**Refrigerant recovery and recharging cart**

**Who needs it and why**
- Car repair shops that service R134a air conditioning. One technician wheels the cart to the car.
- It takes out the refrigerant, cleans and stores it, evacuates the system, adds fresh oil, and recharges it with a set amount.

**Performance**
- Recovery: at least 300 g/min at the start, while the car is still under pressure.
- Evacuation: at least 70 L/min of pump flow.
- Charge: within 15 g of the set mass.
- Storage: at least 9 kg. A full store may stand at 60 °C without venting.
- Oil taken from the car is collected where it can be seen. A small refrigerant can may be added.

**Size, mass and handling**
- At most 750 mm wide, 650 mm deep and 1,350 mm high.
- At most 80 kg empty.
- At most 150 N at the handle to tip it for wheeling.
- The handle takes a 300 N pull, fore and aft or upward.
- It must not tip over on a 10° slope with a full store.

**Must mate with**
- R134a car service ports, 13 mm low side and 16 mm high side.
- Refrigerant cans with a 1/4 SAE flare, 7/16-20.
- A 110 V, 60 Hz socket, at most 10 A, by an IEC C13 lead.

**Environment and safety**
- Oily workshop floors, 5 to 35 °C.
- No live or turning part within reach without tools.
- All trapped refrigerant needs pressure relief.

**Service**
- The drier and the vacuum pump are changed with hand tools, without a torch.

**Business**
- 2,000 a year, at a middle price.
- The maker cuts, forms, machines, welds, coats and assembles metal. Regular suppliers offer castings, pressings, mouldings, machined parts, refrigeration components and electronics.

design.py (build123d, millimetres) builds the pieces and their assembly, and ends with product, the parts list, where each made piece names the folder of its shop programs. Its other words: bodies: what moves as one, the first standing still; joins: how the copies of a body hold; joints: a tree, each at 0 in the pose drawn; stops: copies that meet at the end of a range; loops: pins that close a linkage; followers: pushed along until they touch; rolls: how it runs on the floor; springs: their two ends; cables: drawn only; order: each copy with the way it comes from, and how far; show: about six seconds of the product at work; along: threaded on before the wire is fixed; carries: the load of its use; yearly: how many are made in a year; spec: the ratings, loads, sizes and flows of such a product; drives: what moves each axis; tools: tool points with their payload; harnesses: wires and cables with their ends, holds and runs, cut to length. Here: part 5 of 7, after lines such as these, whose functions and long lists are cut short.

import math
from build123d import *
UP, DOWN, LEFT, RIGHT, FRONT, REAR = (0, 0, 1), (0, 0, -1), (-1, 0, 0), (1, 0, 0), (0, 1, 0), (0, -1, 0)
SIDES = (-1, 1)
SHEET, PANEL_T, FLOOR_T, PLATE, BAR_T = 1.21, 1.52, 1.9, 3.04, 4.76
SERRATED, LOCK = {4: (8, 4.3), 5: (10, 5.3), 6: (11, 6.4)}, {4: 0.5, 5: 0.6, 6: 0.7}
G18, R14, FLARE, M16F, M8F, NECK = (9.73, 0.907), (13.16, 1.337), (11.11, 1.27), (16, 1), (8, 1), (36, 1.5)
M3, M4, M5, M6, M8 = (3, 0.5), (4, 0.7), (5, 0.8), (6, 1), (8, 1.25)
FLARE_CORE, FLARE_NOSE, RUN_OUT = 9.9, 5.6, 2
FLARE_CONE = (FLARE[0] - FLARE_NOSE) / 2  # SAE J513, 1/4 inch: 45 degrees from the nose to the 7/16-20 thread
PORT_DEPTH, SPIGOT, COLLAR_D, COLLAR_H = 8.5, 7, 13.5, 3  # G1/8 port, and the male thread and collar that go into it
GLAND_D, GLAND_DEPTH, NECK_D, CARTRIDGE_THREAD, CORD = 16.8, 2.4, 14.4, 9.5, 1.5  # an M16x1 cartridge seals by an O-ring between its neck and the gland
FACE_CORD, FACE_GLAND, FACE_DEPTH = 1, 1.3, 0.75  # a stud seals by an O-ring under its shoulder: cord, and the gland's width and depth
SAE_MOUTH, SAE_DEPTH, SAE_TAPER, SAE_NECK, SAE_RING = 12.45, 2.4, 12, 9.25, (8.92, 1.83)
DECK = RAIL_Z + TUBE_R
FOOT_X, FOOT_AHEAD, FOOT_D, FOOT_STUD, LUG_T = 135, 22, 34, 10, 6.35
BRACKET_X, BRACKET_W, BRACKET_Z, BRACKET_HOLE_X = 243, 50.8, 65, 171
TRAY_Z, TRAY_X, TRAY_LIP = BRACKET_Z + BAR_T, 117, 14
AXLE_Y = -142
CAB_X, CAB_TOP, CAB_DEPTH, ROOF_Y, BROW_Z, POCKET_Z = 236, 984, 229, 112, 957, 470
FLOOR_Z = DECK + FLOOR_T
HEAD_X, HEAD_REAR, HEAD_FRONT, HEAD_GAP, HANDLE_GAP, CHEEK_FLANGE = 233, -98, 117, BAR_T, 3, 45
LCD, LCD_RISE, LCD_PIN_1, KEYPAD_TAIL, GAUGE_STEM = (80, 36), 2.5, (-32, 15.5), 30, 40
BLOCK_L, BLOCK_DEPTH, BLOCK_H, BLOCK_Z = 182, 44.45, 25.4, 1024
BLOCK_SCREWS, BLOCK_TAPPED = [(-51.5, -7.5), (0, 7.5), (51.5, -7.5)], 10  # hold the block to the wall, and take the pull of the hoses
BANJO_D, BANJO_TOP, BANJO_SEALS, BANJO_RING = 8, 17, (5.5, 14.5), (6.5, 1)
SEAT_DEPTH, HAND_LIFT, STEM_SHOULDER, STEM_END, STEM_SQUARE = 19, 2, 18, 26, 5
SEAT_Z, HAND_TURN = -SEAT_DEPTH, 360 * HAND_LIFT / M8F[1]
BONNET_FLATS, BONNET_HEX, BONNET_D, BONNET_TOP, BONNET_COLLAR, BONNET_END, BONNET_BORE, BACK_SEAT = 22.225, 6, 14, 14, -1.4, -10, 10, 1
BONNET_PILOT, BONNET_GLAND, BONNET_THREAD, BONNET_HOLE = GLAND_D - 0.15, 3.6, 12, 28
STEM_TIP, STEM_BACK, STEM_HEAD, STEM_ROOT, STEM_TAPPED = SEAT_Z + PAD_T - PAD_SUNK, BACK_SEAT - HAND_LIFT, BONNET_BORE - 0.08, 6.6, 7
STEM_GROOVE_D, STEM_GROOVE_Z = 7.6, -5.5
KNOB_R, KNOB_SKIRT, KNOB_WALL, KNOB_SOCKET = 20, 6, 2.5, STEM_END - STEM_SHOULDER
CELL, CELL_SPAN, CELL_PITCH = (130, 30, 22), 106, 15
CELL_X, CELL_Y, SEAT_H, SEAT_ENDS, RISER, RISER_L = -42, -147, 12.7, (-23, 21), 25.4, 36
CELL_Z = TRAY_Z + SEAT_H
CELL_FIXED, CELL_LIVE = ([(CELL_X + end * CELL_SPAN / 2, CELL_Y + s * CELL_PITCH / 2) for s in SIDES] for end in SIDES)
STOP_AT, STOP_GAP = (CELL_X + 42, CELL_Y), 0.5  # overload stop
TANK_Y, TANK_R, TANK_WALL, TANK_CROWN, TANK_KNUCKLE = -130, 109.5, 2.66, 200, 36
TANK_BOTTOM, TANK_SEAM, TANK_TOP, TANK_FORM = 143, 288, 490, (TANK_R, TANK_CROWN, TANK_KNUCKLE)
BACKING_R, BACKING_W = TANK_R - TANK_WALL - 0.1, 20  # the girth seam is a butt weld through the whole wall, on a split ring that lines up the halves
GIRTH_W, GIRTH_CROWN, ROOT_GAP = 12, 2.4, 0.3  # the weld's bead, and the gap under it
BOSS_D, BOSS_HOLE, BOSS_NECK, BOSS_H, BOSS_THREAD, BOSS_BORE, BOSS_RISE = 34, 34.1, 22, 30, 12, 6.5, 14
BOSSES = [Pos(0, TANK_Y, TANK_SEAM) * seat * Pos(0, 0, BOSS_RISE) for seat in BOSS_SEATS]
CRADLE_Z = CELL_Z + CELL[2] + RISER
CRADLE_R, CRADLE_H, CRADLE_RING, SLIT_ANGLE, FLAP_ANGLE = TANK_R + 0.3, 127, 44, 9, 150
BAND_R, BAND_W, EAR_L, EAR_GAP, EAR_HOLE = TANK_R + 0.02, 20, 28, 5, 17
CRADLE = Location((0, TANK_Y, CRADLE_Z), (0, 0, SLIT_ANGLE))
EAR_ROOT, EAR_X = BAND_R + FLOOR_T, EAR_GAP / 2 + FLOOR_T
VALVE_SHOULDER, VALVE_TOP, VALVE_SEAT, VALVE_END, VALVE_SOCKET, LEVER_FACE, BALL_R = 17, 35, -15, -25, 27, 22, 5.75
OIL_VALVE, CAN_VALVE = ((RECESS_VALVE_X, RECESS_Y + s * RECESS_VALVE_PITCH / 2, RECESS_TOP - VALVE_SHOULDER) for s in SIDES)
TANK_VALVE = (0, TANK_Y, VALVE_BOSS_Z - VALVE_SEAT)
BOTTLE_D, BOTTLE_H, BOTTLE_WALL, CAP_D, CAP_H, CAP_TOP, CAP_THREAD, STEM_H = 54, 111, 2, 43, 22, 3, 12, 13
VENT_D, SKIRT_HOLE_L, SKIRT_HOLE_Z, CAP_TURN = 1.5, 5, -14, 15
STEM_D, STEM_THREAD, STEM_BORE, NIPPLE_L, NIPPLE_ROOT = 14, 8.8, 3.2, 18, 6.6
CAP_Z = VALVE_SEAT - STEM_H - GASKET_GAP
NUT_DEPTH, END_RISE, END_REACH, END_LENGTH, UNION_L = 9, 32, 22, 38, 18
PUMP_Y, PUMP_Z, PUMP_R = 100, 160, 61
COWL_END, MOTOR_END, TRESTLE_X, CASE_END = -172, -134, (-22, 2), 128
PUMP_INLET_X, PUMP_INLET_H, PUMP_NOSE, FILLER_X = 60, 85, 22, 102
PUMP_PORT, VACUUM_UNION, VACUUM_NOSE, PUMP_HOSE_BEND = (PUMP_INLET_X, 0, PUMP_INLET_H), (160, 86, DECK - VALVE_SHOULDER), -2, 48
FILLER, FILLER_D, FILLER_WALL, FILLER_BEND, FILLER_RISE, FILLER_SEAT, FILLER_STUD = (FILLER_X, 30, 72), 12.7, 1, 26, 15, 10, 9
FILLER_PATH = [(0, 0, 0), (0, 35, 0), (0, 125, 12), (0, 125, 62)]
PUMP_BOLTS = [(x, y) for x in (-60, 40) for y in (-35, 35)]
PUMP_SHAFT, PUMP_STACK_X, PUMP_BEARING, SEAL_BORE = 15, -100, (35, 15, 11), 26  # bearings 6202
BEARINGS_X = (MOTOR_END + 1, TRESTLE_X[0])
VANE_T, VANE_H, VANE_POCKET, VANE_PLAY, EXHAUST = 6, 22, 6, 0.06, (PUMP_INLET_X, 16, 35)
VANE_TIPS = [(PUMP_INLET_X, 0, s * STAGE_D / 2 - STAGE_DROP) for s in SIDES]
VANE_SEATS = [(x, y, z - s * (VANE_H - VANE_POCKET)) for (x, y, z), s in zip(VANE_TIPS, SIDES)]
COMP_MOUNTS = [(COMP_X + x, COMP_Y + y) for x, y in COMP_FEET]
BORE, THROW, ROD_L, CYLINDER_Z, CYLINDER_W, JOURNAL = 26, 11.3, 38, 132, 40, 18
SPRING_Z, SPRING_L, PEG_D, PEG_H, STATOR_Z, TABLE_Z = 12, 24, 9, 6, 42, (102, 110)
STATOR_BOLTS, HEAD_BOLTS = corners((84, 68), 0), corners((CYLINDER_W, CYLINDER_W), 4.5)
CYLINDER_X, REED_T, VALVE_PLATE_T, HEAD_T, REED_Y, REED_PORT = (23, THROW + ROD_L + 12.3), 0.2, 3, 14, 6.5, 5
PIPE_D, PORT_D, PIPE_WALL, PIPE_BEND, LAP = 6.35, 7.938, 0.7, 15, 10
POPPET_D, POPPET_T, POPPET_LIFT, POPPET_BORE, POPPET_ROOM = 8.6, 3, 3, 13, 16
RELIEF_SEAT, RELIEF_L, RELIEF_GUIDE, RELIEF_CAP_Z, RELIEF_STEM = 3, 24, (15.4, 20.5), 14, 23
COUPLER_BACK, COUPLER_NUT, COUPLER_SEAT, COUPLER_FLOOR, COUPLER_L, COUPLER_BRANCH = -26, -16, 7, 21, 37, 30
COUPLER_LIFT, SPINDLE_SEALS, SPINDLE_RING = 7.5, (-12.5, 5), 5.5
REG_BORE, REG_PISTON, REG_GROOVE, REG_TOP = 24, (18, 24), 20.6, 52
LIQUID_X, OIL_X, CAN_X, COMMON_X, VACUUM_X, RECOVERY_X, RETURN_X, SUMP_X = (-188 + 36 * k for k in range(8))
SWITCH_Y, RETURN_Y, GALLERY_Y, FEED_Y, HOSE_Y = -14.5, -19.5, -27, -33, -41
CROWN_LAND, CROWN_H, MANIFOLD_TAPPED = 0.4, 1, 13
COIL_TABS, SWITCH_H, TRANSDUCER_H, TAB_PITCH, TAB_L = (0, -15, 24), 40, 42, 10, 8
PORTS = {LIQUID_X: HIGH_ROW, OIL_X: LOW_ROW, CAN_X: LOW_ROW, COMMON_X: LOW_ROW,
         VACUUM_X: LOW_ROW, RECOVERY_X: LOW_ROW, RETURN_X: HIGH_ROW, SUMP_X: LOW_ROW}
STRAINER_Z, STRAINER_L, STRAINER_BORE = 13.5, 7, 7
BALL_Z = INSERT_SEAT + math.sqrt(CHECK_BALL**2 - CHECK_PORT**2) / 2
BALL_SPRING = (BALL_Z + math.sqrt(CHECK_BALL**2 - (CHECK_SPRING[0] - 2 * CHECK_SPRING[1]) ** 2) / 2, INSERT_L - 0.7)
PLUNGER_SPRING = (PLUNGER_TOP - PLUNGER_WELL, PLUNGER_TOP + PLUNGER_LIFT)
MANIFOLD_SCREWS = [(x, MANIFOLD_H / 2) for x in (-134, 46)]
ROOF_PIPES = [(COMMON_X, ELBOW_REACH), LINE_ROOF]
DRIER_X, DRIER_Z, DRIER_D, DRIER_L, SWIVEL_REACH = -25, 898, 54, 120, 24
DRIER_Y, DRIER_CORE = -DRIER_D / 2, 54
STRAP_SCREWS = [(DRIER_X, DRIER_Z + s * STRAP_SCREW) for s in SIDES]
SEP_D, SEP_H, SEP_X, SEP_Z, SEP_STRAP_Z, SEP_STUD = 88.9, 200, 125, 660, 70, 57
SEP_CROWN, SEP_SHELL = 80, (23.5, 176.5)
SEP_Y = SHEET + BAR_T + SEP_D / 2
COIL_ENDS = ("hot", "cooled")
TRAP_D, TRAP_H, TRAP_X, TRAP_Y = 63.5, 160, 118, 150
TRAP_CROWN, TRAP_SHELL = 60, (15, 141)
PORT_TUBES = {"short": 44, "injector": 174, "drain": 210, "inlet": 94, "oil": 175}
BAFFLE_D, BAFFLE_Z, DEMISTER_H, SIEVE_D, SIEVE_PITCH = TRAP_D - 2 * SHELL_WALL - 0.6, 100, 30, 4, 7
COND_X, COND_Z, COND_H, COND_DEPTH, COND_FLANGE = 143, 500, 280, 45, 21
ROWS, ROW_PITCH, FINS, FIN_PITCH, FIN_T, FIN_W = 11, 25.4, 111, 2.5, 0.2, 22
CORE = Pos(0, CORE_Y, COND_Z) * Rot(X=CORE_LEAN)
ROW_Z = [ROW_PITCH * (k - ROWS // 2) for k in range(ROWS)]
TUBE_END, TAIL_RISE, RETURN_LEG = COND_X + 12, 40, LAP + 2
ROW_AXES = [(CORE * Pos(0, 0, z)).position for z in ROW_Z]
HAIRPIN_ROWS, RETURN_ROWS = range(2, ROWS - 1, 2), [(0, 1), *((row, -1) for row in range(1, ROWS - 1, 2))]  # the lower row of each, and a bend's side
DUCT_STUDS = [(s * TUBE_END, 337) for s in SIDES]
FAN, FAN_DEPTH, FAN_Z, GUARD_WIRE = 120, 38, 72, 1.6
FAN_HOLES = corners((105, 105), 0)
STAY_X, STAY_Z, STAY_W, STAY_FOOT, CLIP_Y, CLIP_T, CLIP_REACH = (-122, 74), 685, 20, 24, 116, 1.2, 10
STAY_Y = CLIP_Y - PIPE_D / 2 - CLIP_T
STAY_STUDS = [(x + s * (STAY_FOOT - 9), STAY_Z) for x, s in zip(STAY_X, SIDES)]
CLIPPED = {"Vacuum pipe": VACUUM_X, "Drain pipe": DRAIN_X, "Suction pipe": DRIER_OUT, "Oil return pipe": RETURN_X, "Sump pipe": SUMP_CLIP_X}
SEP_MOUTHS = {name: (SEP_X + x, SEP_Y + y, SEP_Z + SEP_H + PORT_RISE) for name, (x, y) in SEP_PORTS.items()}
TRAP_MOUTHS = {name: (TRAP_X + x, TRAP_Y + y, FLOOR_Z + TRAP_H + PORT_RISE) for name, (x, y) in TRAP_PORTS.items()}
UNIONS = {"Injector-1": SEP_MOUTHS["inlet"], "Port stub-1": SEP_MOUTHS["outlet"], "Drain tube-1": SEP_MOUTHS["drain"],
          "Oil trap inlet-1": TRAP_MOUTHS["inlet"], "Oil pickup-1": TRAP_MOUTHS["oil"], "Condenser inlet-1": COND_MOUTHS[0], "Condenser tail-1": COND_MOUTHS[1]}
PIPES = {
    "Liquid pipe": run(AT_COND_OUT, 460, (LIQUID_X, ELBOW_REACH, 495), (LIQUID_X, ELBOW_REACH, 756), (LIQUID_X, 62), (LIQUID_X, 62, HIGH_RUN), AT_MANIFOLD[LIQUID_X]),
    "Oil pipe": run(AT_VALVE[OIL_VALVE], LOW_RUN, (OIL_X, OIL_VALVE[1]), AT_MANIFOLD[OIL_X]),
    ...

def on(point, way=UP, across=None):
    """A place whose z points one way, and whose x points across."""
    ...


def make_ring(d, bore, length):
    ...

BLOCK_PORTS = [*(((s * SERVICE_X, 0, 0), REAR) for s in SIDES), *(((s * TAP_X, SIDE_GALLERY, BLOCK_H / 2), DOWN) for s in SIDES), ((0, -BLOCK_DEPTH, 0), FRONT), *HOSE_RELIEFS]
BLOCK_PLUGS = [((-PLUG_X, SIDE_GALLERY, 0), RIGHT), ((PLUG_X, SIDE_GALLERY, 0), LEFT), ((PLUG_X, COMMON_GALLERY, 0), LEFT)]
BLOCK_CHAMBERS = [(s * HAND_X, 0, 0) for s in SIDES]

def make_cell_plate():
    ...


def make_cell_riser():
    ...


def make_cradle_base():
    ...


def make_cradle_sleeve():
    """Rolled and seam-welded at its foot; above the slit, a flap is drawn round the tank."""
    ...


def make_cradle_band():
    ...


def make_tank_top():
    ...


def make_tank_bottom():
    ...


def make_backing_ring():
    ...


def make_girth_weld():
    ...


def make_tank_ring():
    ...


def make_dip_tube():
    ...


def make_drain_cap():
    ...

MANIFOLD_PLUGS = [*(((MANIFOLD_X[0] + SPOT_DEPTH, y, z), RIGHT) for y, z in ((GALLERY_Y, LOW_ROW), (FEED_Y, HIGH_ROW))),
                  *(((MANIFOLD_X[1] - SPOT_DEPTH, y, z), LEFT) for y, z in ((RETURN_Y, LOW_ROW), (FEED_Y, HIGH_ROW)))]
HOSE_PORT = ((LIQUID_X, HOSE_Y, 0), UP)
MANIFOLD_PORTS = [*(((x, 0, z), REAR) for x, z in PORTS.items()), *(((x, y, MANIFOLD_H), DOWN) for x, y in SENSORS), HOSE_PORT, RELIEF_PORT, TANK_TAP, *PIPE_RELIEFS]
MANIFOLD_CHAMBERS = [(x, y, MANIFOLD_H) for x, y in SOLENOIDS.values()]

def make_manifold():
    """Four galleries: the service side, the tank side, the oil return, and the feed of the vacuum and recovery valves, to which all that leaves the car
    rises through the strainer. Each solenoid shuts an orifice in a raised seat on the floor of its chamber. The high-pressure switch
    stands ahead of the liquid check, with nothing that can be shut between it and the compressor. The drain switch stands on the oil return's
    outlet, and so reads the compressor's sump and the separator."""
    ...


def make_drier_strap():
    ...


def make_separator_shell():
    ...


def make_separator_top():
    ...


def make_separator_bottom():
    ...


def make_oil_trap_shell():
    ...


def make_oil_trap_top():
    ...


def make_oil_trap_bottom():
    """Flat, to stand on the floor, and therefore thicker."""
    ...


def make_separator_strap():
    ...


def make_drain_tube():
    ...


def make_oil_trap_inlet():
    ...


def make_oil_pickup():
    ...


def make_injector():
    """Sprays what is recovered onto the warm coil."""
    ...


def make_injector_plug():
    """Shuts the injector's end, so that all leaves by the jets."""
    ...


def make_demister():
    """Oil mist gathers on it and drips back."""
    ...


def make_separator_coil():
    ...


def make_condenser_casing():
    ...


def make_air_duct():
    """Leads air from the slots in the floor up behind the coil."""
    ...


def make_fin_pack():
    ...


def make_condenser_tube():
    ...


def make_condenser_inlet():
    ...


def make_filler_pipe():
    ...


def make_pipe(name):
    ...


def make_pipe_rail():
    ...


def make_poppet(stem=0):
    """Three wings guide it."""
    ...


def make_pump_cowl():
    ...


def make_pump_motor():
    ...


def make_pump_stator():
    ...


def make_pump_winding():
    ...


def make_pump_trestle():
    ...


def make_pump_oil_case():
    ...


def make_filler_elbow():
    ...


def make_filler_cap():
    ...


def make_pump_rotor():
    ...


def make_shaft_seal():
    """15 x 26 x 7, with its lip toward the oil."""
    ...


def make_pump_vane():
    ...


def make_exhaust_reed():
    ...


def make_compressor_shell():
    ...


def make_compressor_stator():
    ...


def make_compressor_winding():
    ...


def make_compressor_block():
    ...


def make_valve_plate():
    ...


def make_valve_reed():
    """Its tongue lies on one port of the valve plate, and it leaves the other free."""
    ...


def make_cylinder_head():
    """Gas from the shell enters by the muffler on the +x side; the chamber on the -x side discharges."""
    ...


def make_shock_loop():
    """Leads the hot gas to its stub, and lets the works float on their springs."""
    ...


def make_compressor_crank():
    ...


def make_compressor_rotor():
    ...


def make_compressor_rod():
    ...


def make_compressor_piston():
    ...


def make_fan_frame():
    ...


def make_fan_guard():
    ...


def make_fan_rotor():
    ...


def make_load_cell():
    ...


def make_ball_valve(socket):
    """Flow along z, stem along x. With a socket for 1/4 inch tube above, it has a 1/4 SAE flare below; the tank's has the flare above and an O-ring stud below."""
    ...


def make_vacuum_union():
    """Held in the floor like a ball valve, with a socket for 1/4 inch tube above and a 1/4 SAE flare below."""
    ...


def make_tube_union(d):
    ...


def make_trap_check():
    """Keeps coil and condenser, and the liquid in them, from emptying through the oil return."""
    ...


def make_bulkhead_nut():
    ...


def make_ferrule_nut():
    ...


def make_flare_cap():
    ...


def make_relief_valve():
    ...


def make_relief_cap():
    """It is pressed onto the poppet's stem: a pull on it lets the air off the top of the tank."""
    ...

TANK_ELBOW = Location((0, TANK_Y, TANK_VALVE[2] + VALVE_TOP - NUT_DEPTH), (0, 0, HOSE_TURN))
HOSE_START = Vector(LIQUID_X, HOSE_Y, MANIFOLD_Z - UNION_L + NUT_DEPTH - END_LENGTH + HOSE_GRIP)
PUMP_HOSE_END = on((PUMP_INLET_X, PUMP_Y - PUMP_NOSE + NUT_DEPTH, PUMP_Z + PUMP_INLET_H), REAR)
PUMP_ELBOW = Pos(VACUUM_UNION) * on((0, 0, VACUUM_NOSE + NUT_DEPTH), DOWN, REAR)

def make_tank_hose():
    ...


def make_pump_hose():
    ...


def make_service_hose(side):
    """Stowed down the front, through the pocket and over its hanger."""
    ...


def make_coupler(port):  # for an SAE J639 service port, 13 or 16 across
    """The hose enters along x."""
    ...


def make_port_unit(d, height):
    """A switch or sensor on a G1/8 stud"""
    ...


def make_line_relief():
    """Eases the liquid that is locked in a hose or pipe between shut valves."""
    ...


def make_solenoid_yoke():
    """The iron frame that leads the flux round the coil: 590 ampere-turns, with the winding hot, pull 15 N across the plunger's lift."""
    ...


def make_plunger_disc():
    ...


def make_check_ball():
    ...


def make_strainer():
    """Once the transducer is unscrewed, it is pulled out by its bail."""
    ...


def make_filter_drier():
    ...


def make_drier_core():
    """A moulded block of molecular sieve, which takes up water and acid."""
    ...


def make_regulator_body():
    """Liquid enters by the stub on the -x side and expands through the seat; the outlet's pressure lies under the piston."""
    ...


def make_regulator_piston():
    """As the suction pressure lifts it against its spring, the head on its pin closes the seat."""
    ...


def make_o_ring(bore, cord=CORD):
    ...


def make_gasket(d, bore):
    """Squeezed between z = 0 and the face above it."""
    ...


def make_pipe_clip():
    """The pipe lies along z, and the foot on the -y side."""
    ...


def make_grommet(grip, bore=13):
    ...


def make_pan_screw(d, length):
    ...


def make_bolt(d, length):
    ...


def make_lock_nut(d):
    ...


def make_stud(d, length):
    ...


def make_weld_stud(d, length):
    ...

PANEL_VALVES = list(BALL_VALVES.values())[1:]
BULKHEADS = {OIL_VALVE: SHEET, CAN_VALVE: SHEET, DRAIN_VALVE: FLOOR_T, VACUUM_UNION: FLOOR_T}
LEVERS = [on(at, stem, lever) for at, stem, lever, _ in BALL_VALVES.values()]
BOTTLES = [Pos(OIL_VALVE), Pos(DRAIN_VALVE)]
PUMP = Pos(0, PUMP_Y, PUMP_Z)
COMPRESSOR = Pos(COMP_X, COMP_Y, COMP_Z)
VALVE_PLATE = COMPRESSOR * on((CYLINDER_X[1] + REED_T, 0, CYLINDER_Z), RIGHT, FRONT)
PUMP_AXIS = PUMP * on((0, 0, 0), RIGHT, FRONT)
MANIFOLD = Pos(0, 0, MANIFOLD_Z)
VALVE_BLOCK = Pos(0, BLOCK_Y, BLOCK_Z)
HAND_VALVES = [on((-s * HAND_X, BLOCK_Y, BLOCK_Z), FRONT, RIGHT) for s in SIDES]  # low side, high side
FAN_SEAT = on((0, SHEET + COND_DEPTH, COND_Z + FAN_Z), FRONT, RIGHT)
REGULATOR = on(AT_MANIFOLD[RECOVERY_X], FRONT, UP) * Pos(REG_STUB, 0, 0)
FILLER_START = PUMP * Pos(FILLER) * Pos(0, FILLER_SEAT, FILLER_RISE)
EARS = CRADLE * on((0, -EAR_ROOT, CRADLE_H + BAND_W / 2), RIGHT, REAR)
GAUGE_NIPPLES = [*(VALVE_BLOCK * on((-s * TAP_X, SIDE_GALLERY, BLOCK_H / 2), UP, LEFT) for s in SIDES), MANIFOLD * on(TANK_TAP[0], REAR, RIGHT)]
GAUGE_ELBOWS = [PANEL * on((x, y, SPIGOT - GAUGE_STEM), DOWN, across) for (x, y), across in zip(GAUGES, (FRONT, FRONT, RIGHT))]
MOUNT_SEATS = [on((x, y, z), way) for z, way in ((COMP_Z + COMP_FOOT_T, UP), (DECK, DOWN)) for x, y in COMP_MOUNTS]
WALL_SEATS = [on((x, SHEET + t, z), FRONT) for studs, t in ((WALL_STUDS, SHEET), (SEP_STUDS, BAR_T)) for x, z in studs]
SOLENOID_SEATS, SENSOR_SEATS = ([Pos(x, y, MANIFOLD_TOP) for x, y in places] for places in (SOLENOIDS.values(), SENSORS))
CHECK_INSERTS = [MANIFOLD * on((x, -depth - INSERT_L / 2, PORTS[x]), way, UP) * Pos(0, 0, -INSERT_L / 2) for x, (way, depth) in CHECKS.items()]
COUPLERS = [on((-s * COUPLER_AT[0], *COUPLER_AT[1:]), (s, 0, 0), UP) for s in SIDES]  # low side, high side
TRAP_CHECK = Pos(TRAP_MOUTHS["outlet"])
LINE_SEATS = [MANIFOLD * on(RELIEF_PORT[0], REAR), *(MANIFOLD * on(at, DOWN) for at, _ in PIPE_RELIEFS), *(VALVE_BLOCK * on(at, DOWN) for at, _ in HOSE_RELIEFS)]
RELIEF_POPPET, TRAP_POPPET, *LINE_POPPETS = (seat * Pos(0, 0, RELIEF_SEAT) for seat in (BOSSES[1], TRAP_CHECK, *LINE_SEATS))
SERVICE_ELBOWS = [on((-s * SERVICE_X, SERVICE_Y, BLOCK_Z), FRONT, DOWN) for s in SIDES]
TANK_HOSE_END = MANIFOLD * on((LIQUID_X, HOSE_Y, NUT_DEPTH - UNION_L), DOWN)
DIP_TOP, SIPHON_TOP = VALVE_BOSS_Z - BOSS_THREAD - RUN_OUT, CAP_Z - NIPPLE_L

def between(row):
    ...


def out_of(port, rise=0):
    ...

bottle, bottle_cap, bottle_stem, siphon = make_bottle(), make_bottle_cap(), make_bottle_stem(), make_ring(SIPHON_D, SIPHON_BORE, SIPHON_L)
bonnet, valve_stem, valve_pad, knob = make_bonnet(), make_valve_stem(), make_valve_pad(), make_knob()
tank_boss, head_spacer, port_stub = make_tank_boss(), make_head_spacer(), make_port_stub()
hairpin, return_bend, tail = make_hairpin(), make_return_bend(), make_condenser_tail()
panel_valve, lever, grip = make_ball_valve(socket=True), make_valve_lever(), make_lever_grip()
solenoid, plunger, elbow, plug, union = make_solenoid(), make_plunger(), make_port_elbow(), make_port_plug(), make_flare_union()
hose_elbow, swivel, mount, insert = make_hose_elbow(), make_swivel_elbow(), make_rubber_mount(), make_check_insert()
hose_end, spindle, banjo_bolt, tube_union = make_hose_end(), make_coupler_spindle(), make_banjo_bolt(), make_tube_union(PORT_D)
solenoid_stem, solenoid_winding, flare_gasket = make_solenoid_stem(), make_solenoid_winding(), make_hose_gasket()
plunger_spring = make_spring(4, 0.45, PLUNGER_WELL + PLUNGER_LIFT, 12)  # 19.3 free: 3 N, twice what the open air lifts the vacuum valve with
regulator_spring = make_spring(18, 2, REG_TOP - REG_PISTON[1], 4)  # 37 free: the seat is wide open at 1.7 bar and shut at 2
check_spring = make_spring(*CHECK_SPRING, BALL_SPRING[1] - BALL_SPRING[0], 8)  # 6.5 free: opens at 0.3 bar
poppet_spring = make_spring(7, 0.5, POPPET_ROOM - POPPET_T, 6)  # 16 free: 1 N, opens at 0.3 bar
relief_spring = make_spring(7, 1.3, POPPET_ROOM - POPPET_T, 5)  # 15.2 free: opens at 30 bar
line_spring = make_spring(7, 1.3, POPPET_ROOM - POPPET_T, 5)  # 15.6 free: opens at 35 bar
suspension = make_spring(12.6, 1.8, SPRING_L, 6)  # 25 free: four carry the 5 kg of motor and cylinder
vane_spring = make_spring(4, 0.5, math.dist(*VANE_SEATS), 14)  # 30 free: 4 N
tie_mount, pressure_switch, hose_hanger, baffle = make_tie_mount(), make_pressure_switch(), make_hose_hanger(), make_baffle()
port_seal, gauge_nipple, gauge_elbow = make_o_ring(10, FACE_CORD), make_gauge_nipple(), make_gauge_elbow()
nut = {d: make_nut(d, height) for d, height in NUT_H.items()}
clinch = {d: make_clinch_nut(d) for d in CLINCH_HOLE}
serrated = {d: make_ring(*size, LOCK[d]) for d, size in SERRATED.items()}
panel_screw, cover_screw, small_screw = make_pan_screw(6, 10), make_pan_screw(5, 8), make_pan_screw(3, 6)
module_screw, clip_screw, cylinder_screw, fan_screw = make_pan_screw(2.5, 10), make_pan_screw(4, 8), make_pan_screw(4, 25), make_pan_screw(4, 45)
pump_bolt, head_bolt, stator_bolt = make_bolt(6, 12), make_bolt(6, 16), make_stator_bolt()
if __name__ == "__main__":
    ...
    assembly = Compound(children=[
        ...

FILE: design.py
        *[VALVE_BLOCK * out_of(port, FACE_DEPTH / 2) * port_seal for port in BLOCK_PORTS + BLOCK_PLUGS],  # Block seal
        *[VALVE_BLOCK * out_of(port) * plug for port in BLOCK_PLUGS],  # Block plug
        *[VALVE_BLOCK * out_of(port) * union for port in BLOCK_PORTS[:2]],  # Service port
        *[place * gauge_nipple for place in GAUGE_NIPPLES],  # Gauge nipple
        *[place * banjo_bolt for place in GAUGE_NIPPLES],  # Banjo bolt
        *[place * Pos(0, 0, z) * make_o_ring(*BANJO_RING) for place in GAUGE_NIPPLES for z in BANJO_SEALS],  # Banjo seal
        *[place * gauge_elbow for place in GAUGE_ELBOWS],  # Gauge elbow
        *[place * Pos(0, 0, SPIGOT) * make_gasket(8.5, 3.5) for place in GAUGE_ELBOWS],  # Gauge gasket
        VALVE_BLOCK * on((0, -BLOCK_DEPTH, 0), REAR, UP) * elbow,  # Block elbow-1
        *[valve * bonnet for valve in HAND_VALVES],  # Bonnet
        *[valve * valve_stem for valve in HAND_VALVES],  # Valve stem
        *[valve * Pos(0, 0, SEAT_Z) * valve_pad for valve in HAND_VALVES],  # Valve pad
        *[valve * Pos(0, 0, STEM_GROOVE_Z) * make_o_ring(7.5) for valve in HAND_VALVES],  # Stem seal
        *[valve * Pos(0, 0, BONNET_COLLAR - RUN_OUT / 2) * make_o_ring(14) for valve in HAND_VALVES],  # Bonnet seal
        HAND_VALVES[0] * Pos(0, 0, STEM_SHOULDER) * knob,  # Blue knob-1
        HAND_VALVES[1] * Pos(0, 0, STEM_SHOULDER) * knob,  # Red knob-1
        *[valve * Pos(0, 0, STEM_END + KNOB_WALL) * make_pan_screw(3, 8) for valve in HAND_VALVES],  # Knob screw
        *[place * hose_elbow for place in SERVICE_ELBOWS],  # Service elbow
        *[place * Pos(0, 0, NUT_DEPTH) * flare_gasket for place in (*SERVICE_ELBOWS, TANK_HOSE_END, TANK_ELBOW, PUMP_HOSE_END, PUMP_ELBOW)],  # Hose gasket
        Location((0, 0, BLOCK_Z)) * make_service_hose(1),  # Blue hose-1
        Location((0, 0, BLOCK_Z)) * make_service_hose(-1),  # Red hose-1
        COUPLERS[0] * make_coupler(13),  # Low coupler-1
        COUPLERS[0] * spindle,  # Low spindle-1
        *[COUPLERS[0] * Pos(0, 0, z) * make_o_ring(SPINDLE_RING) for z in SPINDLE_SEALS],  # Low spindle seal
        COUPLERS[1] * make_coupler(16),  # High coupler-1
        COUPLERS[1] * spindle,  # High spindle-1
        *[COUPLERS[1] * Pos(0, 0, z) * make_o_ring(SPINDLE_RING) for z in SPINDLE_SEALS],  # High spindle seal

        Location((CELL_X, CELL_Y, CELL_Z)) * make_load_cell(),  # Load cell-1
        Location((CELL_FIXED[0][0], CELL_Y, CELL_Z + CELL[2])) * make_cell_plate(),  # Cell plate-1
        *[Pos(x, y, CELL_Z + CELL[2] + FLOOR_T) * make_bolt(6, 60) for x, y in CELL_FIXED],  # Cell bolt
        *[on((x, y, BRACKET_Z), DOWN) * nut[6] for x, y in CELL_FIXED],  # Cell nut
        on((*STOP_AT, CELL_Z - STOP_GAP - 25), DOWN) * make_bolt(6, 25),  # Overload screw-1
        on((*STOP_AT, BRACKET_Z), DOWN) * nut[6],  # Overload nut-1
        Location((CELL_LIVE[0][0], CELL_Y, CELL_Z + CELL[2])) * make_cell_riser(),  # Cell riser-1
        Location((0, TANK_Y, CRADLE_Z)) * make_cradle_base(),  # Cradle base-1
        *[Pos(x, y, CRADLE_Z + BAR_T) * make_bolt(6, 45) for x, y in CELL_LIVE],  # Cradle bolt
        CRADLE * make_cradle_sleeve(),  # Cradle sleeve-1
        CRADLE * Pos(0, 0, CRADLE_H) * make_cradle_band(),  # Cradle band-1
        EARS * on((EAR_HOLE, 0, -EAR_X), DOWN) * make_pan_screw(6, 20),  # Clamp screw-1
        EARS * Location((EAR_HOLE, 0, EAR_X), 30) * make_lock_nut(6),  # Clamp nut-1
        Location((0, TANK_Y, TANK_SEAM)) * make_tank_top(),  # Tank top-1
        on((0, TANK_Y, TANK_SEAM - ROOT_GAP), DOWN) * make_tank_bottom(),  # Tank bottom-1
        Location((0, TANK_Y, TANK_SEAM - BACKING_W / 2)) * make_backing_ring(),  # Backing ring-1
        Location((0, TANK_Y, TANK_SEAM)) * make_girth_weld(),  # Girth weld-1
        Location((0, TANK_Y, CRADLE_Z + BAR_T)) * make_tank_ring(),  # Tank ring-1
        *[place * tank_boss for place in BOSSES],  # Tank boss
        *[place * Pos(0, 0, -SAE_DEPTH / 2) * make_o_ring(*SAE_RING) for place in BOSSES],  # Boss seal
        on((0, TANK_Y, DIP_TOP), DOWN) * make_dip_tube(),  # Dip tube-1
        BOSSES[1] * make_relief_valve(),  # Relief valve-1
        RELIEF_POPPET * make_poppet(stem=RELIEF_STEM - RELIEF_SEAT),  # Relief poppet-1
        BOSSES[1] * make_relief_cap(),  # Relief cap-1
        RELIEF_POPPET * Pos(0, 0, POPPET_T) * relief_spring,  # Relief poppet spring-1
        on(TANK_VALVE, UP, REAR) * make_ball_valve(socket=False),  # Tank valve-1
        TANK_ELBOW * hose_elbow,  # Tank hose elbow-1
        Location(HOSE_START) * make_tank_hose(),  # Tank hose-1
        TANK_HOSE_END * hose_end,  # Tank hose end-1

        *[on(at, UP, stem) * panel_valve for at, stem, _, _ in PANEL_VALVES],  # Ball valve
        *[place * lever for place in LEVERS],  # Valve lever
        *[place * grip for place in LEVERS],  # Lever grip
        *[Pos(at) * Pos(0, 0, VALVE_SHOULDER + t) * make_bulkhead_nut() for at, t in BULKHEADS.items()],  # Bulkhead nut
        *[Pos(at) * Pos(0, 0, VALVE_TOP - NUT_DEPTH) * make_ferrule_nut() for at in BULKHEADS],  # Ferrule nut
        Location(CAN_VALVE) * Pos(0, 0, VALVE_END) * make_flare_cap(),  # Flare cap-1
        *[place * Pos(0, 0, VALVE_SEAT) * bottle_stem for place in BOTTLES],  # Bottle stem
        *[place * on((0, 0, VALVE_END), DOWN) * flare_gasket for place in BOTTLES],  # Flare gasket
        *[place * Pos(0, 0, CAP_Z) * make_gasket(18, M8F[0]) for place in BOTTLES],  # Cap gasket
        BOTTLES[0] * Location((0, 0, CAP_Z), CAP_TURN) * bottle_cap,  # Bottle cap-1
        BOTTLES[1] * Location((0, 0, CAP_Z), CAP_TURN) * make_drain_cap(),  # Drain cap-1
        *[place * Pos(0, 0, CAP_Z - CAP_TOP) * bottle for place in BOTTLES],  # Bottle
        BOTTLES[0] * on((0, 0, SIPHON_TOP), DOWN) * siphon,  # Siphon-1

        PUMP * make_pump_trestle(),  # Pump trestle-1
        PUMP_AXIS * Pos(0, 0, MOTOR_END) * make_pump_motor(),  # Pump motor-1
        PUMP * on((MOTOR_END, 0, 0), LEFT, REAR) * make_pump_cowl(),  # Pump cowl-1
        PUMP * make_pump_oil_case(),  # Pump oil case-1

        PUMP_AXIS * make_pump_rotor(),  # Pump rotor-1
        PUMP_AXIS * Pos(0, 0, PUMP_STACK_X) * make_pump_stator(),  # Pump stator-1
        PUMP_AXIS * Pos(0, 0, PUMP_STACK_X) * make_pump_winding(),  # Pump winding-1
        *[PUMP_AXIS * Pos(0, 0, x) * make_ring(*PUMP_BEARING) for x in BEARINGS_X],  # Pump bearing
        PUMP_AXIS * Pos(0, 0, TRESTLE_X[1]) * make_shaft_seal(),  # Pump shaft seal-1
        *[PUMP * on(tip, (0, 0, s), RIGHT) * make_pump_vane() for tip, s in zip(VANE_TIPS, SIDES)],  # Pump vane
        PUMP * Pos(VANE_SEATS[0]) * vane_spring,  # Vane spring-1
        PUMP * Pos(EXHAUST) * make_exhaust_reed(),  # Exhaust reed-1
        PUMP * on(FILLER, UP, FRONT) * make_filler_elbow(),  # Filler elbow-1
        FILLER_START * make_filler_pipe(),  # Filler pipe-1
        FILLER_START * Pos(FILLER_PATH[-1]) * make_filler_cap(),  # Filler cap-1
        PUMP_HOSE_END * hose_end,  # Pump hose end-1
        Location() * make_pump_hose(),  # Pump hose-1
        PUMP_ELBOW * hose_elbow,  # Pump hose elbow-1
        Location(VACUUM_UNION) * make_vacuum_union(),  # Vacuum union-1
        *[on((x, PUMP_Y + y, TRAY_Z - FLOOR_T), DOWN) * serrated[6] for x, y in PUMP_BOLTS],  # Pump washer
        *[on((x, PUMP_Y + y, TRAY_Z - FLOOR_T - LOCK[6]), DOWN) * pump_bolt for x, y in PUMP_BOLTS],  # Pump bolt
        COMPRESSOR * make_compressor_shell(),  # Compressor shell-1
        *[COMPRESSOR * Pos(x, y, SPRING_Z) * suspension for x, y in STATOR_BOLTS],  # Suspension spring
        *[COMPRESSOR * Pos(x, y, STATOR_Z) * stator_bolt for x, y in STATOR_BOLTS],  # Stator bolt
        COMPRESSOR * Pos(0, 0, STATOR_Z) * make_compressor_stator(),  # Compressor stator-1
        COMPRESSOR * Pos(0, 0, STATOR_Z) * make_compressor_winding(),  # Compressor winding-1
        COMPRESSOR * Pos(0, 0, STATOR_Z) * make_compressor_rotor(),  # Compressor rotor-1
        COMPRESSOR * make_compressor_block(),  # Compressor block-1
        VALVE_PLATE * make_valve_plate(),  # Valve plate-1
        *[VALVE_PLATE * Location((0, 0, z), turn) * make_valve_reed() for z, turn in ((-REED_T, 0), (VALVE_PLATE_T, 180))],  # Valve reed
        VALVE_PLATE * Pos(0, 0, VALVE_PLATE_T + REED_T) * make_cylinder_head(),  # Cylinder head-1
        *[VALVE_PLATE * Pos(x, y, VALVE_PLATE_T + REED_T + HEAD_T) * cylinder_screw for x, y in HEAD_BOLTS],  # Cylinder screw
        COMPRESSOR * make_shock_loop(),  # Shock loop-1
        COMPRESSOR * make_compressor_crank(),  # Compressor crank-1
        COMPRESSOR * Pos(THROW, 0, CYLINDER_Z) * make_compressor_rod(),  # Compressor rod-1
        COMPRESSOR * Pos(THROW + ROD_L, 0, CYLINDER_Z) * make_compressor_piston(),  # Compressor piston-1
        *[Pos(x, y, FLOOR_Z) * mount for x, y in COMP_MOUNTS],  # Rubber mount
        *[seat * serrated[6] for seat in MOUNT_SEATS],  # Mount washer
        *[seat * Pos(0, 0, LOCK[6]) * nut[6] for seat in MOUNT_SEATS],  # Mount nut

        MANIFOLD * make_manifold(),  # Manifold-1
        *[MANIFOLD * out_of(port, FACE_DEPTH / 2) * port_seal for port in MANIFOLD_PORTS + MANIFOLD_PLUGS],  # Manifold seal
        *[MANIFOLD * on((x, SHEET, z), FRONT) * make_pan_screw(6, 12) for x, z in MANIFOLD_SCREWS],  # Manifold screw
        *[MANIFOLD * out_of(port) * plug for port in MANIFOLD_PLUGS],  # Manifold plug
        *[MANIFOLD * on((x, 0, z), FRONT, UP) * elbow for x, z in PORTS.items()],  # Manifold elbow
        *[place * insert for place in CHECK_INSERTS],  # Check insert
        *[place * Pos(0, 0, BALL_Z) * make_check_ball() for place in CHECK_INSERTS],  # Check ball
        *[place * Pos(0, 0, BALL_SPRING[0]) * check_spring for place in CHECK_INSERTS],  # Check spring
        MANIFOLD * Pos(COMMON_X, FEED_Y, STRAINER_Z) * make_strainer(),  # Strainer-1
        *[seat * solenoid for seat in SOLENOID_SEATS],  # Solenoid
        *[seat * solenoid_winding for seat in SOLENOID_SEATS],  # Solenoid winding
        *[seat * make_solenoid_yoke() for seat in SOLENOID_SEATS],  # Solenoid yoke
        *[seat * solenoid_stem for seat in SOLENOID_SEATS],  # Solenoid stem
        *[seat * plunger for seat in SOLENOID_SEATS],  # Plunger
        *[seat * make_plunger_disc() for seat in SOLENOID_SEATS],  # Plunger disc
        *[seat * Pos(0, 0, PLUNGER_SPRING[0]) * plunger_spring for seat in SOLENOID_SEATS],  # Plunger spring
        *[seat * Pos(0, 0, -GLAND_DEPTH / 2) * make_o_ring(14) for seat in SOLENOID_SEATS],  # Solenoid seal
        SENSOR_SEATS[0] * pressure_switch,  # High pressure switch-1
        SENSOR_SEATS[1] * pressure_switch,  # Low pressure switch-1
        SENSOR_SEATS[2] * make_port_unit(18, TRANSDUCER_H),  # Transducer-1
        SENSOR_SEATS[3] * pressure_switch,  # Drain pressure switch-1
        MANIFOLD * out_of(HOSE_PORT) * union,  # Tank port-1
        *[seat * make_line_relief() for seat in LINE_SEATS],  # Line relief
        *[place * make_poppet() for place in LINE_POPPETS],  # Line poppet
        *[place * Pos(0, 0, POPPET_T) * line_spring for place in LINE_POPPETS],  # Line poppet spring
        REGULATOR * make_regulator_body(),  # Regulator body-1
        REGULATOR * make_regulator_piston(),  # Regulator piston-1
        REGULATOR * Pos(0, 0, sum(REG_PISTON) / 2) * make_o_ring(20, 2),  # Regulator seal-1
        REGULATOR * Pos(0, 0, REG_PISTON[1]) * regulator_spring,  # Regulator spring-1
        on((DRIER_X, DRIER_Y, DRIER_Z), RIGHT) * make_filter_drier(),  # Filter drier-1
        on((DRIER_X, DRIER_Y, DRIER_Z), RIGHT) * make_drier_core(),  # Drier core-1
        *[on((DRIER_X + s * (DRIER_L / 2 - NUT_DEPTH), DRIER_Y, DRIER_Z), (s, 0, 0), UP) * swivel for s in SIDES],  # Drier elbow
        on((DRIER_X, 0, DRIER_Z), REAR, UP) * make_drier_strap(),  # Drier strap-1
        *[on((x, -SHEET, z), REAR) * cover_screw for x, z in STRAP_SCREWS],  # Strap screw

        Location((SEP_X, SEP_Y, SEP_Z + SEP_SHELL[0])) * make_separator_shell(),  # Separator shell-1
        Location((SEP_X, SEP_Y, SEP_Z + SEP_H)) * make_separator_top(),  # Separator top-1
        on((SEP_X, SEP_Y, SEP_Z), DOWN) * make_separator_bottom(),  # Separator bottom-1
        on((SEP_X, SHEET, SEP_Z + SEP_STRAP_Z), FRONT, RIGHT) * make_separator_strap(),  # Separator strap-1
        Location((SEP_X, SEP_Y, SEP_Z), (0, 0, 90)) * make_separator_coil(),  # Separator coil-1
        on(SEP_MOUTHS["inlet"], DOWN) * make_injector(),  # Injector-1
        Location(SEP_MOUTHS["inlet"]) * Pos(0, 0, -PORT_TUBES["injector"]) * make_injector_plug(),  # Injector plug-1
        on(SEP_MOUTHS["drain"], DOWN) * make_drain_tube(),  # Drain tube-1
        *[on(mouths["outlet"], DOWN) * port_stub for mouths in (SEP_MOUTHS, TRAP_MOUTHS)],  # Port stub
        *[Pos(mouth) * tube_union for mouth in UNIONS.values()],  # Tube union
        *[Pos(SEP_MOUTHS[name]) * make_tube_union(PIPE_D) for name in COIL_ENDS],  # Coil union
        *[seat * serrated[5] for seat in WALL_SEATS],  # Wall washer
        *[seat * Pos(0, 0, LOCK[5]) * nut[5] for seat in WALL_SEATS],  # Wall nut
        Location((TRAP_X, TRAP_Y, FLOOR_Z + TRAP_SHELL[0])) * make_oil_trap_shell(),  # Oil trap shell-1
        Location((TRAP_X, TRAP_Y, FLOOR_Z + TRAP_H)) * make_oil_trap_top(),  # Oil trap top-1
        on((TRAP_X, TRAP_Y, FLOOR_Z), DOWN) * make_oil_trap_bottom(),  # Oil trap bottom-1
        on(TRAP_MOUTHS["inlet"], DOWN) * make_oil_trap_inlet(),  # Oil trap inlet-1
        on(TRAP_MOUTHS["oil"], DOWN) * make_oil_pickup(),  # Oil pickup-1
        TRAP_CHECK * make_trap_check(),  # Trap check-1
        TRAP_POPPET * make_poppet(),  # Trap poppet-1
        TRAP_POPPET * Pos(0, 0, POPPET_T) * poppet_spring,  # Trap poppet spring-1
        *[Pos(TRAP_X, TRAP_Y, FLOOR_Z + BAFFLE_Z + z) * baffle for z in (DEMISTER_H, -SHEET)],  # Baffle
        Location((TRAP_X, TRAP_Y, FLOOR_Z + BAFFLE_Z)) * make_demister(),  # Demister-1
        on((TRAP_X, TRAP_Y, FLOOR_Z), DOWN) * make_stud(8, 16),  # Weld stud-1
        on((TRAP_X, TRAP_Y, DECK), DOWN) * make_lock_nut(8),  # Oil trap nut-1

        Location((0, SHEET, COND_Z)) * make_condenser_casing(),  # Condenser casing-1
        Location() * make_air_duct(),  # Air duct-1
        *[on((x, SHEET, z), FRONT) * make_weld_stud(5, 12) for x, z in DUCT_STUDS],  # Duct stud
        *[on((x, 2 * SHEET, z), FRONT) * serrated[5] for x, z in DUCT_STUDS],  # Duct washer
        *[on((x, 2 * SHEET + LOCK[5], z), FRONT) * nut[5] for x, z in DUCT_STUDS],  # Duct nut
        CORE * on((-(FINS - 1) * FIN_PITCH / 2, 0, 0), RIGHT, FRONT) * make_fin_pack(),  # Fin pack-1
        *[CORE * Pos(-TUBE_END, 0, between(row)) * hairpin for row in HAIRPIN_ROWS],  # Hairpin
        CORE * on((-TUBE_END, 0, ROW_Z[1]), RIGHT) * make_condenser_tube(),  # Condenser tube-1
        on(ROW_AXES[0], UP, LEFT) * tail,  # Condenser tail-1
        Location(ROW_AXES[-1]) * make_condenser_inlet(),  # Condenser inlet-1
        *[CORE * on((s * (TUBE_END - LAP), 0, between(row)), UP, (s, 0, 0)) * return_bend for row, s in RETURN_ROWS],  # Return bend
        FAN_SEAT * make_fan_frame(),  # Fan frame-1
        FAN_SEAT * make_fan_rotor(),  # Fan rotor-1
        *[FAN_SEAT * on((x, y, -SHEET), DOWN) * clinch[4] for x, y in FAN_HOLES],  # Fan clinch nut
        FAN_SEAT * Pos(0, 0, FAN_DEPTH) * make_fan_guard(),  # Fan guard-1
        *[FAN_SEAT * Pos(x, y, FAN_DEPTH + GUARD_WIRE) * serrated[4] for x, y in FAN_HOLES],  # Fan washer
        *[FAN_SEAT * Pos(x, y, FAN_DEPTH + GUARD_WIRE + LOCK[4]) * fan_screw for x, y in FAN_HOLES],  # Fan screw

        Location(PIPES["Liquid pipe"][0]) * make_pipe("Liquid pipe"),  # Liquid pipe-1
        Location(PIPES["Oil pipe"][0]) * make_pipe("Oil pipe"),  # Oil pipe-1
        Location(PIPES["Can pipe"][0]) * make_pipe("Can pipe"),  # Can pipe-1
        Location(PIPES["Vacuum pipe"][0]) * make_pipe("Vacuum pipe"),  # Vacuum pipe-1
        Location(PIPES["Condenser pipe"][0]) * make_pipe("Condenser pipe"),  # Condenser pipe-1
        Location(PIPES["Drier pipe"][0]) * make_pipe("Drier pipe"),  # Drier pipe-1
        Location(PIPES["Recovery pipe"][0]) * make_pipe("Recovery pipe"),  # Recovery pipe-1
        Location(PIPES["Drain pipe"][0]) * make_pipe("Drain pipe"),  # Drain pipe-1
        Location(PIPES["Discharge pipe"][0]) * make_pipe("Discharge pipe"),  # Discharge pipe-1
        Location(PIPES["Sump pipe"][0]) * make_pipe("Sump pipe"),  # Sump pipe-1
        Location(PIPES["Hot gas pipe"][0]) * make_pipe("Hot gas pipe"),  # Hot gas pipe-1
        Location(PIPES["Suction pipe"][0]) * make_pipe("Suction pipe"),  # Suction pipe-1
        Location(PIPES["Oil return pipe"][0]) * make_pipe("Oil return pipe"),  # Oil return pipe-1
        Location(PIPES["Common pipe"][0]) * make_pipe("Common pipe"),  # Common pipe-1
        *[Pos(x, y, CAB_TOP - SHEET) * make_grommet(HEAD_GAP + 2 * SHEET, PIPE_D) for x, y in ROOF_PIPES],  # Common grommet
        Location((0, 0, STAY_Z)) * make_pipe_rail(),  # Pipe rail-1
        *[on((x - CLIP_REACH, STAY_Y - FLOOR_T, STAY_Z), REAR) * clinch[4] for x in CLIPPED.values()],  # Rail clinch nut
        *[on((x, SHEET + FLOOR_T, z), FRONT) * serrated[5] for x, z in STAY_STUDS],  # Rail washer
        *[on((x, SHEET + FLOOR_T + LOCK[5], z), FRONT) * nut[5] for x, z in STAY_STUDS],  # Rail nut
        *[Pos(x, CLIP_Y, STAY_Z) * make_pipe_clip() for x in CLIPPED.values()],  # Pipe clip
        *[on((x - CLIP_REACH, STAY_Y + 2 * CLIP_T, STAY_Z), FRONT) * clip_screw for x in CLIPPED.values()],  # Clip screw
    ])


# ---------------------------------------------------------------- Product

BLACK, GLOSS, FRAME_PAINT = "#2b2c31 paint", "#141518 paint", "#14202e paint"
SPRING_WIRE = "stainless spring steel 301"
DC01, DX51D, S235, ALU, BRASS = "steel DC01", "galvanised steel DX51D", "mild steel S235", "aluminium 6061-T6", "brass C360"
PUMP_UNIT = "rotary vane vacuum pump 85 L/min, motor 110 V 180 W 1720 rpm"
COMPRESSOR_UNIT = "hermetic R134a compressor 12 cc, motor 110 V 450 W 3500 rpm with start relay and overload"
BALL_UNIT = "brass ball valve 1/4 inch with lever, 40 bar"
SOLENOID_UNIT = "solenoid valve operator M16x1, normally closed, 12 V 8 W"
GAUGE_UNIT = "refrigerant pressure gauge 63 mm with front flange, -1 to 35 bar"
COMPOUND_UNIT = "compound refrigerant gauge 63 mm with front flange, -1 to 10 bar, retarded to 35 bar"
BANJO_UNIT, TRAP_CHECK_UNIT = "swivelling banjo G1/8 to 4 mm capillary hose", "in-line check valve 0.3 bar, ferrules for 5/16 and 1/4 inch tube, 45 bar"
FAN_UNIT, SWITCH_UNIT = "axial fan 120 x 120 x 38, motor 110 V 18 W", "two-pole rocker switch 125 V 16 A"
INSERT_UNIT, REGULATOR_UNIT = "press-in check valve cartridge 8.6 mm", "refrigerant pressure regulator, preset to 2 bar at its outlet, 1/4 inch tube"
LOW_UNIT, HIGH_UNIT = "screw-down R134a service coupler 13 mm", "screw-down R134a service coupler 16 mm"
RELIEF_UNIT = "relief valve 30 bar with hand lift, 7/16-20 O-ring stud"
LINE_UNIT, DRIER_UNIT = "hydrostatic relief valve 35 bar, G1/8", "filter drier 0.12 L, 1/4 SAE flare"
HOSE_UNIT, ELBOW_UNIT = "refrigerant barrier hose 5 x 11.5, 55 bar", "swivelling ferrule elbow G1/8 to 1/4 inch tube"


def copies(piece, first, last=None):
    """Copies 1 to first of a piece, or first to last."""
    return [f"{piece}-{k}" for k in (range(1, first + 1) if last is None else range(first, last + 1))]


def made(names, material, finish, **more):
    return {name: {"folder": name.lower().replace(" ", "_"), "material": material, "finish": finish, **more} for name in names.split(", ")}


def bought(names, unit, finish="zinc steel", material=None, grams=None, *threads, **more):
    given = {"material": material, "grams": grams, "threads": list(threads)}
    return {name: {"bought": unit, "finish": finish, **{key: value for key, value in given.items() if value}, **more} for name in names.split(", ")}


def thread(size, start, way, length, male=False):
    return {"male": male, "d": size[0], "pitch": size[1], "from": list(start), "to": list(Vector(start) + Vector(way) * length)}


def male(size, z0, z1):
    return thread(size, (0, 0, z0), UP, z1 - z0, True)


def female(size, z0, z1):
    return thread(size, (0, 0, z0), UP, z1 - z0)


VALVE_ENDS = male(FLARE, VALVE_SEAT, VALVE_END + FLARE_CONE), male(FLARE, VALVE_SHOULDER, VALVE_TOP - FLARE_CONE)
PORT_STUD, SWIVEL = male(G18, 0, -SPIGOT), female(FLARE, 0, NUT_DEPTH)
COUPLER_THREAD, SPINDLE_THREAD = female(M8, COUPLER_BACK, COUPLER_NUT), male(M8, COUPLER_BACK - COUPLER_LIFT, COUPLER_NUT)
GAUGE_PARTS = {"case": ("stainless steel", "stainless steel 304", 110, male(G18, -GAUGE_STEM, PORT_DEPTH - GAUGE_STEM)), "movement": ("brass", "phosphor bronze", 35),
               "dial": ("white paint", ALU, 6), "window": ("clear", "PC", 7), "hand": ("black paint", ALU, 0.3)}
CAP_THREADS = [female(NECK, -CAP_THREAD, -CAP_TOP), female(M8F, 0, -NIPPLE_L)]

pieces = {
    **made("Main frame, Lower loop, Tube cap, Pump tray, Cross tube, Cell seat, Rear tie", S235, FRAME_PAINT),
    **made("Axle bracket", S235, FRAME_PAINT, threads=[thread(M6, (STOP_AT[0], STOP_AT[1] - AXLE_Y, 0), UP, BAR_T)]),
    **made("Foot lug", S235, FRAME_PAINT, threads=[thread(M8, (0, FOOT_AHEAD, 0), UP, LUG_T)]),
    **made("Axle sleeve, Head spacer", S235, "zinc steel"),
    **made("Wheel rim", "PP", "#b9b09c plastic"),
    **made("Wheel cover", "PP", "#b4b6b0 plastic"),
    **made("Tyre", "rubber NR", "#45464b plastic"),
    **made("Floor, Rear panel, Left panel, Right panel, Recess, Front panel, Pocket, Rear cover", DC01, BLACK),
    **made("Head shell, Left cheek, Right cheek, Control panel", DC01, BLACK),
    **made("Display board, Relay board", "FR4", "green plastic"),
    **made("Valve block", ALU, "aluminium", threads=[*(thread(G18, *port, PORT_DEPTH) for port in BLOCK_PORTS + BLOCK_PLUGS),
                                                     *(thread(M16F, mouth, REAR, BONNET_THREAD) for mouth in BLOCK_CHAMBERS),
                                                     *(thread(M5, (x, 0, z), REAR, BLOCK_TAPPED) for x, z in BLOCK_SCREWS)]),
    **made("Bonnet", BRASS, "brass", threads=[male(M16F, BONNET_COLLAR - RUN_OUT, BONNET_END), female(M8F, BACK_SEAT, BONNET_TOP)]),
    **made("Valve stem", "stainless steel 304", "stainless steel", set=True,
           threads=[male(M8F, STEM_BACK + RUN_OUT, STEM_SHOULDER), female(M3, STEM_END, STEM_END - STEM_TAPPED)]),
    **made("Valve pad", "acetal (POM)", "white plastic"),
    **made("Blue knob", "PA6", "#1f55b5 plastic", folder="knob"),
    **made("Red knob", "PA6", "#d8322e plastic", folder="knob"),
    **made("Cell riser", ALU, "aluminium"),
    **made("Cradle base, Cradle sleeve, Cradle band, Tank ring", S235, GLOSS),
    **made("Tank top, Tank bottom", "pressure vessel steel P355", GLOSS),
    **made("Backing ring", "pressure vessel steel P355", "steel"),
    **made("Tank boss", S235, GLOSS, threads=[female(FLARE, -SAE_DEPTH, -BOSS_THREAD)]),
    **made("Bottle", "HDPE", "#d5dde8 plastic", threads=[male(NECK, 0, -16)]),
    **made("Bottle cap", "PP", "#dcdde2 plastic", threads=CAP_THREADS),
    **made("Bottle stem", BRASS, "brass", threads=[female(FLARE, 0, -STEM_THREAD), male(M8F, -STEM_H - RUN_OUT, -STEM_H - NIPPLE_L)]),
    **made("Manifold", ALU, "aluminium", threads=[*(thread(G18, *port, PORT_DEPTH) for port in MANIFOLD_PORTS + MANIFOLD_PLUGS),
                                                  *(thread(M16F, mouth, DOWN, CARTRIDGE_THREAD) for mouth in MANIFOLD_CHAMBERS),
                                                  *(thread(M6, (x, 0, z), REAR, MANIFOLD_TAPPED) for x, z in MANIFOLD_SCREWS)]),
    **made("Drier strap, Condenser casing, Pipe rail", DX51D, "zinc steel"),
    **made("Separator shell, Separator strap, Oil trap shell", S235, GLOSS),
    **made("Separator top, Separator bottom, Oil trap top, Oil trap bottom", S235, GLOSS),
    **made("Dip tube, Separator coil, Injector, Drain tube, Port stub, Oil trap inlet, Oil pickup", "copper", "copper"),
    **made("Hairpin, Condenser tube, Condenser tail, Condenser inlet", "copper", "copper", set=True),
    **made("Return bend, Filler pipe, " + ", ".join(PIPES), "copper", "copper"),
    **made("Fin pack", "aluminium 1050-H14", "aluminium"),
    **made("Left brace, Right brace, Hose hanger, Cell plate", DC01, BLACK),
    **made("Injector plug", BRASS, "brass"),
    **made("Baffle", "stainless steel 304", "stainless steel"),
    **made("Upright lug", S235, FRAME_PAINT),
    **made("Air duct", DX51D, "zinc steel"),
    **made("Drain cap", "PP", "#dcdde2 plastic", threads=CAP_THREADS),
    **made("Service hatch", DC01, BLACK),

    **bought("Girth weld", "welding wire ER70S-6, as laid", GLOSS, "structural steel S355", 108),

    **bought("Pump trestle", PUMP_UNIT, "#1c1d20 paint", "aluminium A380", 700, *(thread(M6, (x, y, TRAY_Z - PUMP_Z), UP, 14) for x, y in PUMP_BOLTS)),
    **bought("Pump motor", PUMP_UNIT, "aluminium", "aluminium A380", 950),
    **bought("Pump stator", PUMP_UNIT, "steel", "electrical steel", 1340),
    **bought("Pump winding", PUMP_UNIT, "copper", "copper", 600),
    **bought("Pump bearing", PUMP_UNIT, "steel", "steel 100Cr6", 45),
    **bought("Pump shaft seal", PUMP_UNIT, "black rubber", "rubber FKM", 5),
    **bought("Pump cowl", PUMP_UNIT, "#cfccc6 plastic", "ABS", 60),
    **bought("Pump oil case", PUMP_UNIT, "aluminium", "aluminium A380", 2000, thread(R14, FILLER, DOWN, FILLER_STUD),
             thread(FLARE, (PUMP_INLET_X, FLARE_CONE - PUMP_NOSE, PUMP_INLET_H), FRONT, NUT_DEPTH, True)),
    **bought("Filler elbow", "ferrule elbow R1/4 to 1/2 inch tube", "brass", "brass CW617N", 70, male(R14, 0, -FILLER_STUD)),
    **bought("Filler cap", "push-on rubber cap for 1/2 inch tube", "black rubber", "rubber NBR", 1.5),
    **bought("Pump rotor", PUMP_UNIT, "steel", "steel C45", 1500),
    **bought("Pump vane", PUMP_UNIT, "#6b4a2b plastic", "phenolic", 6),
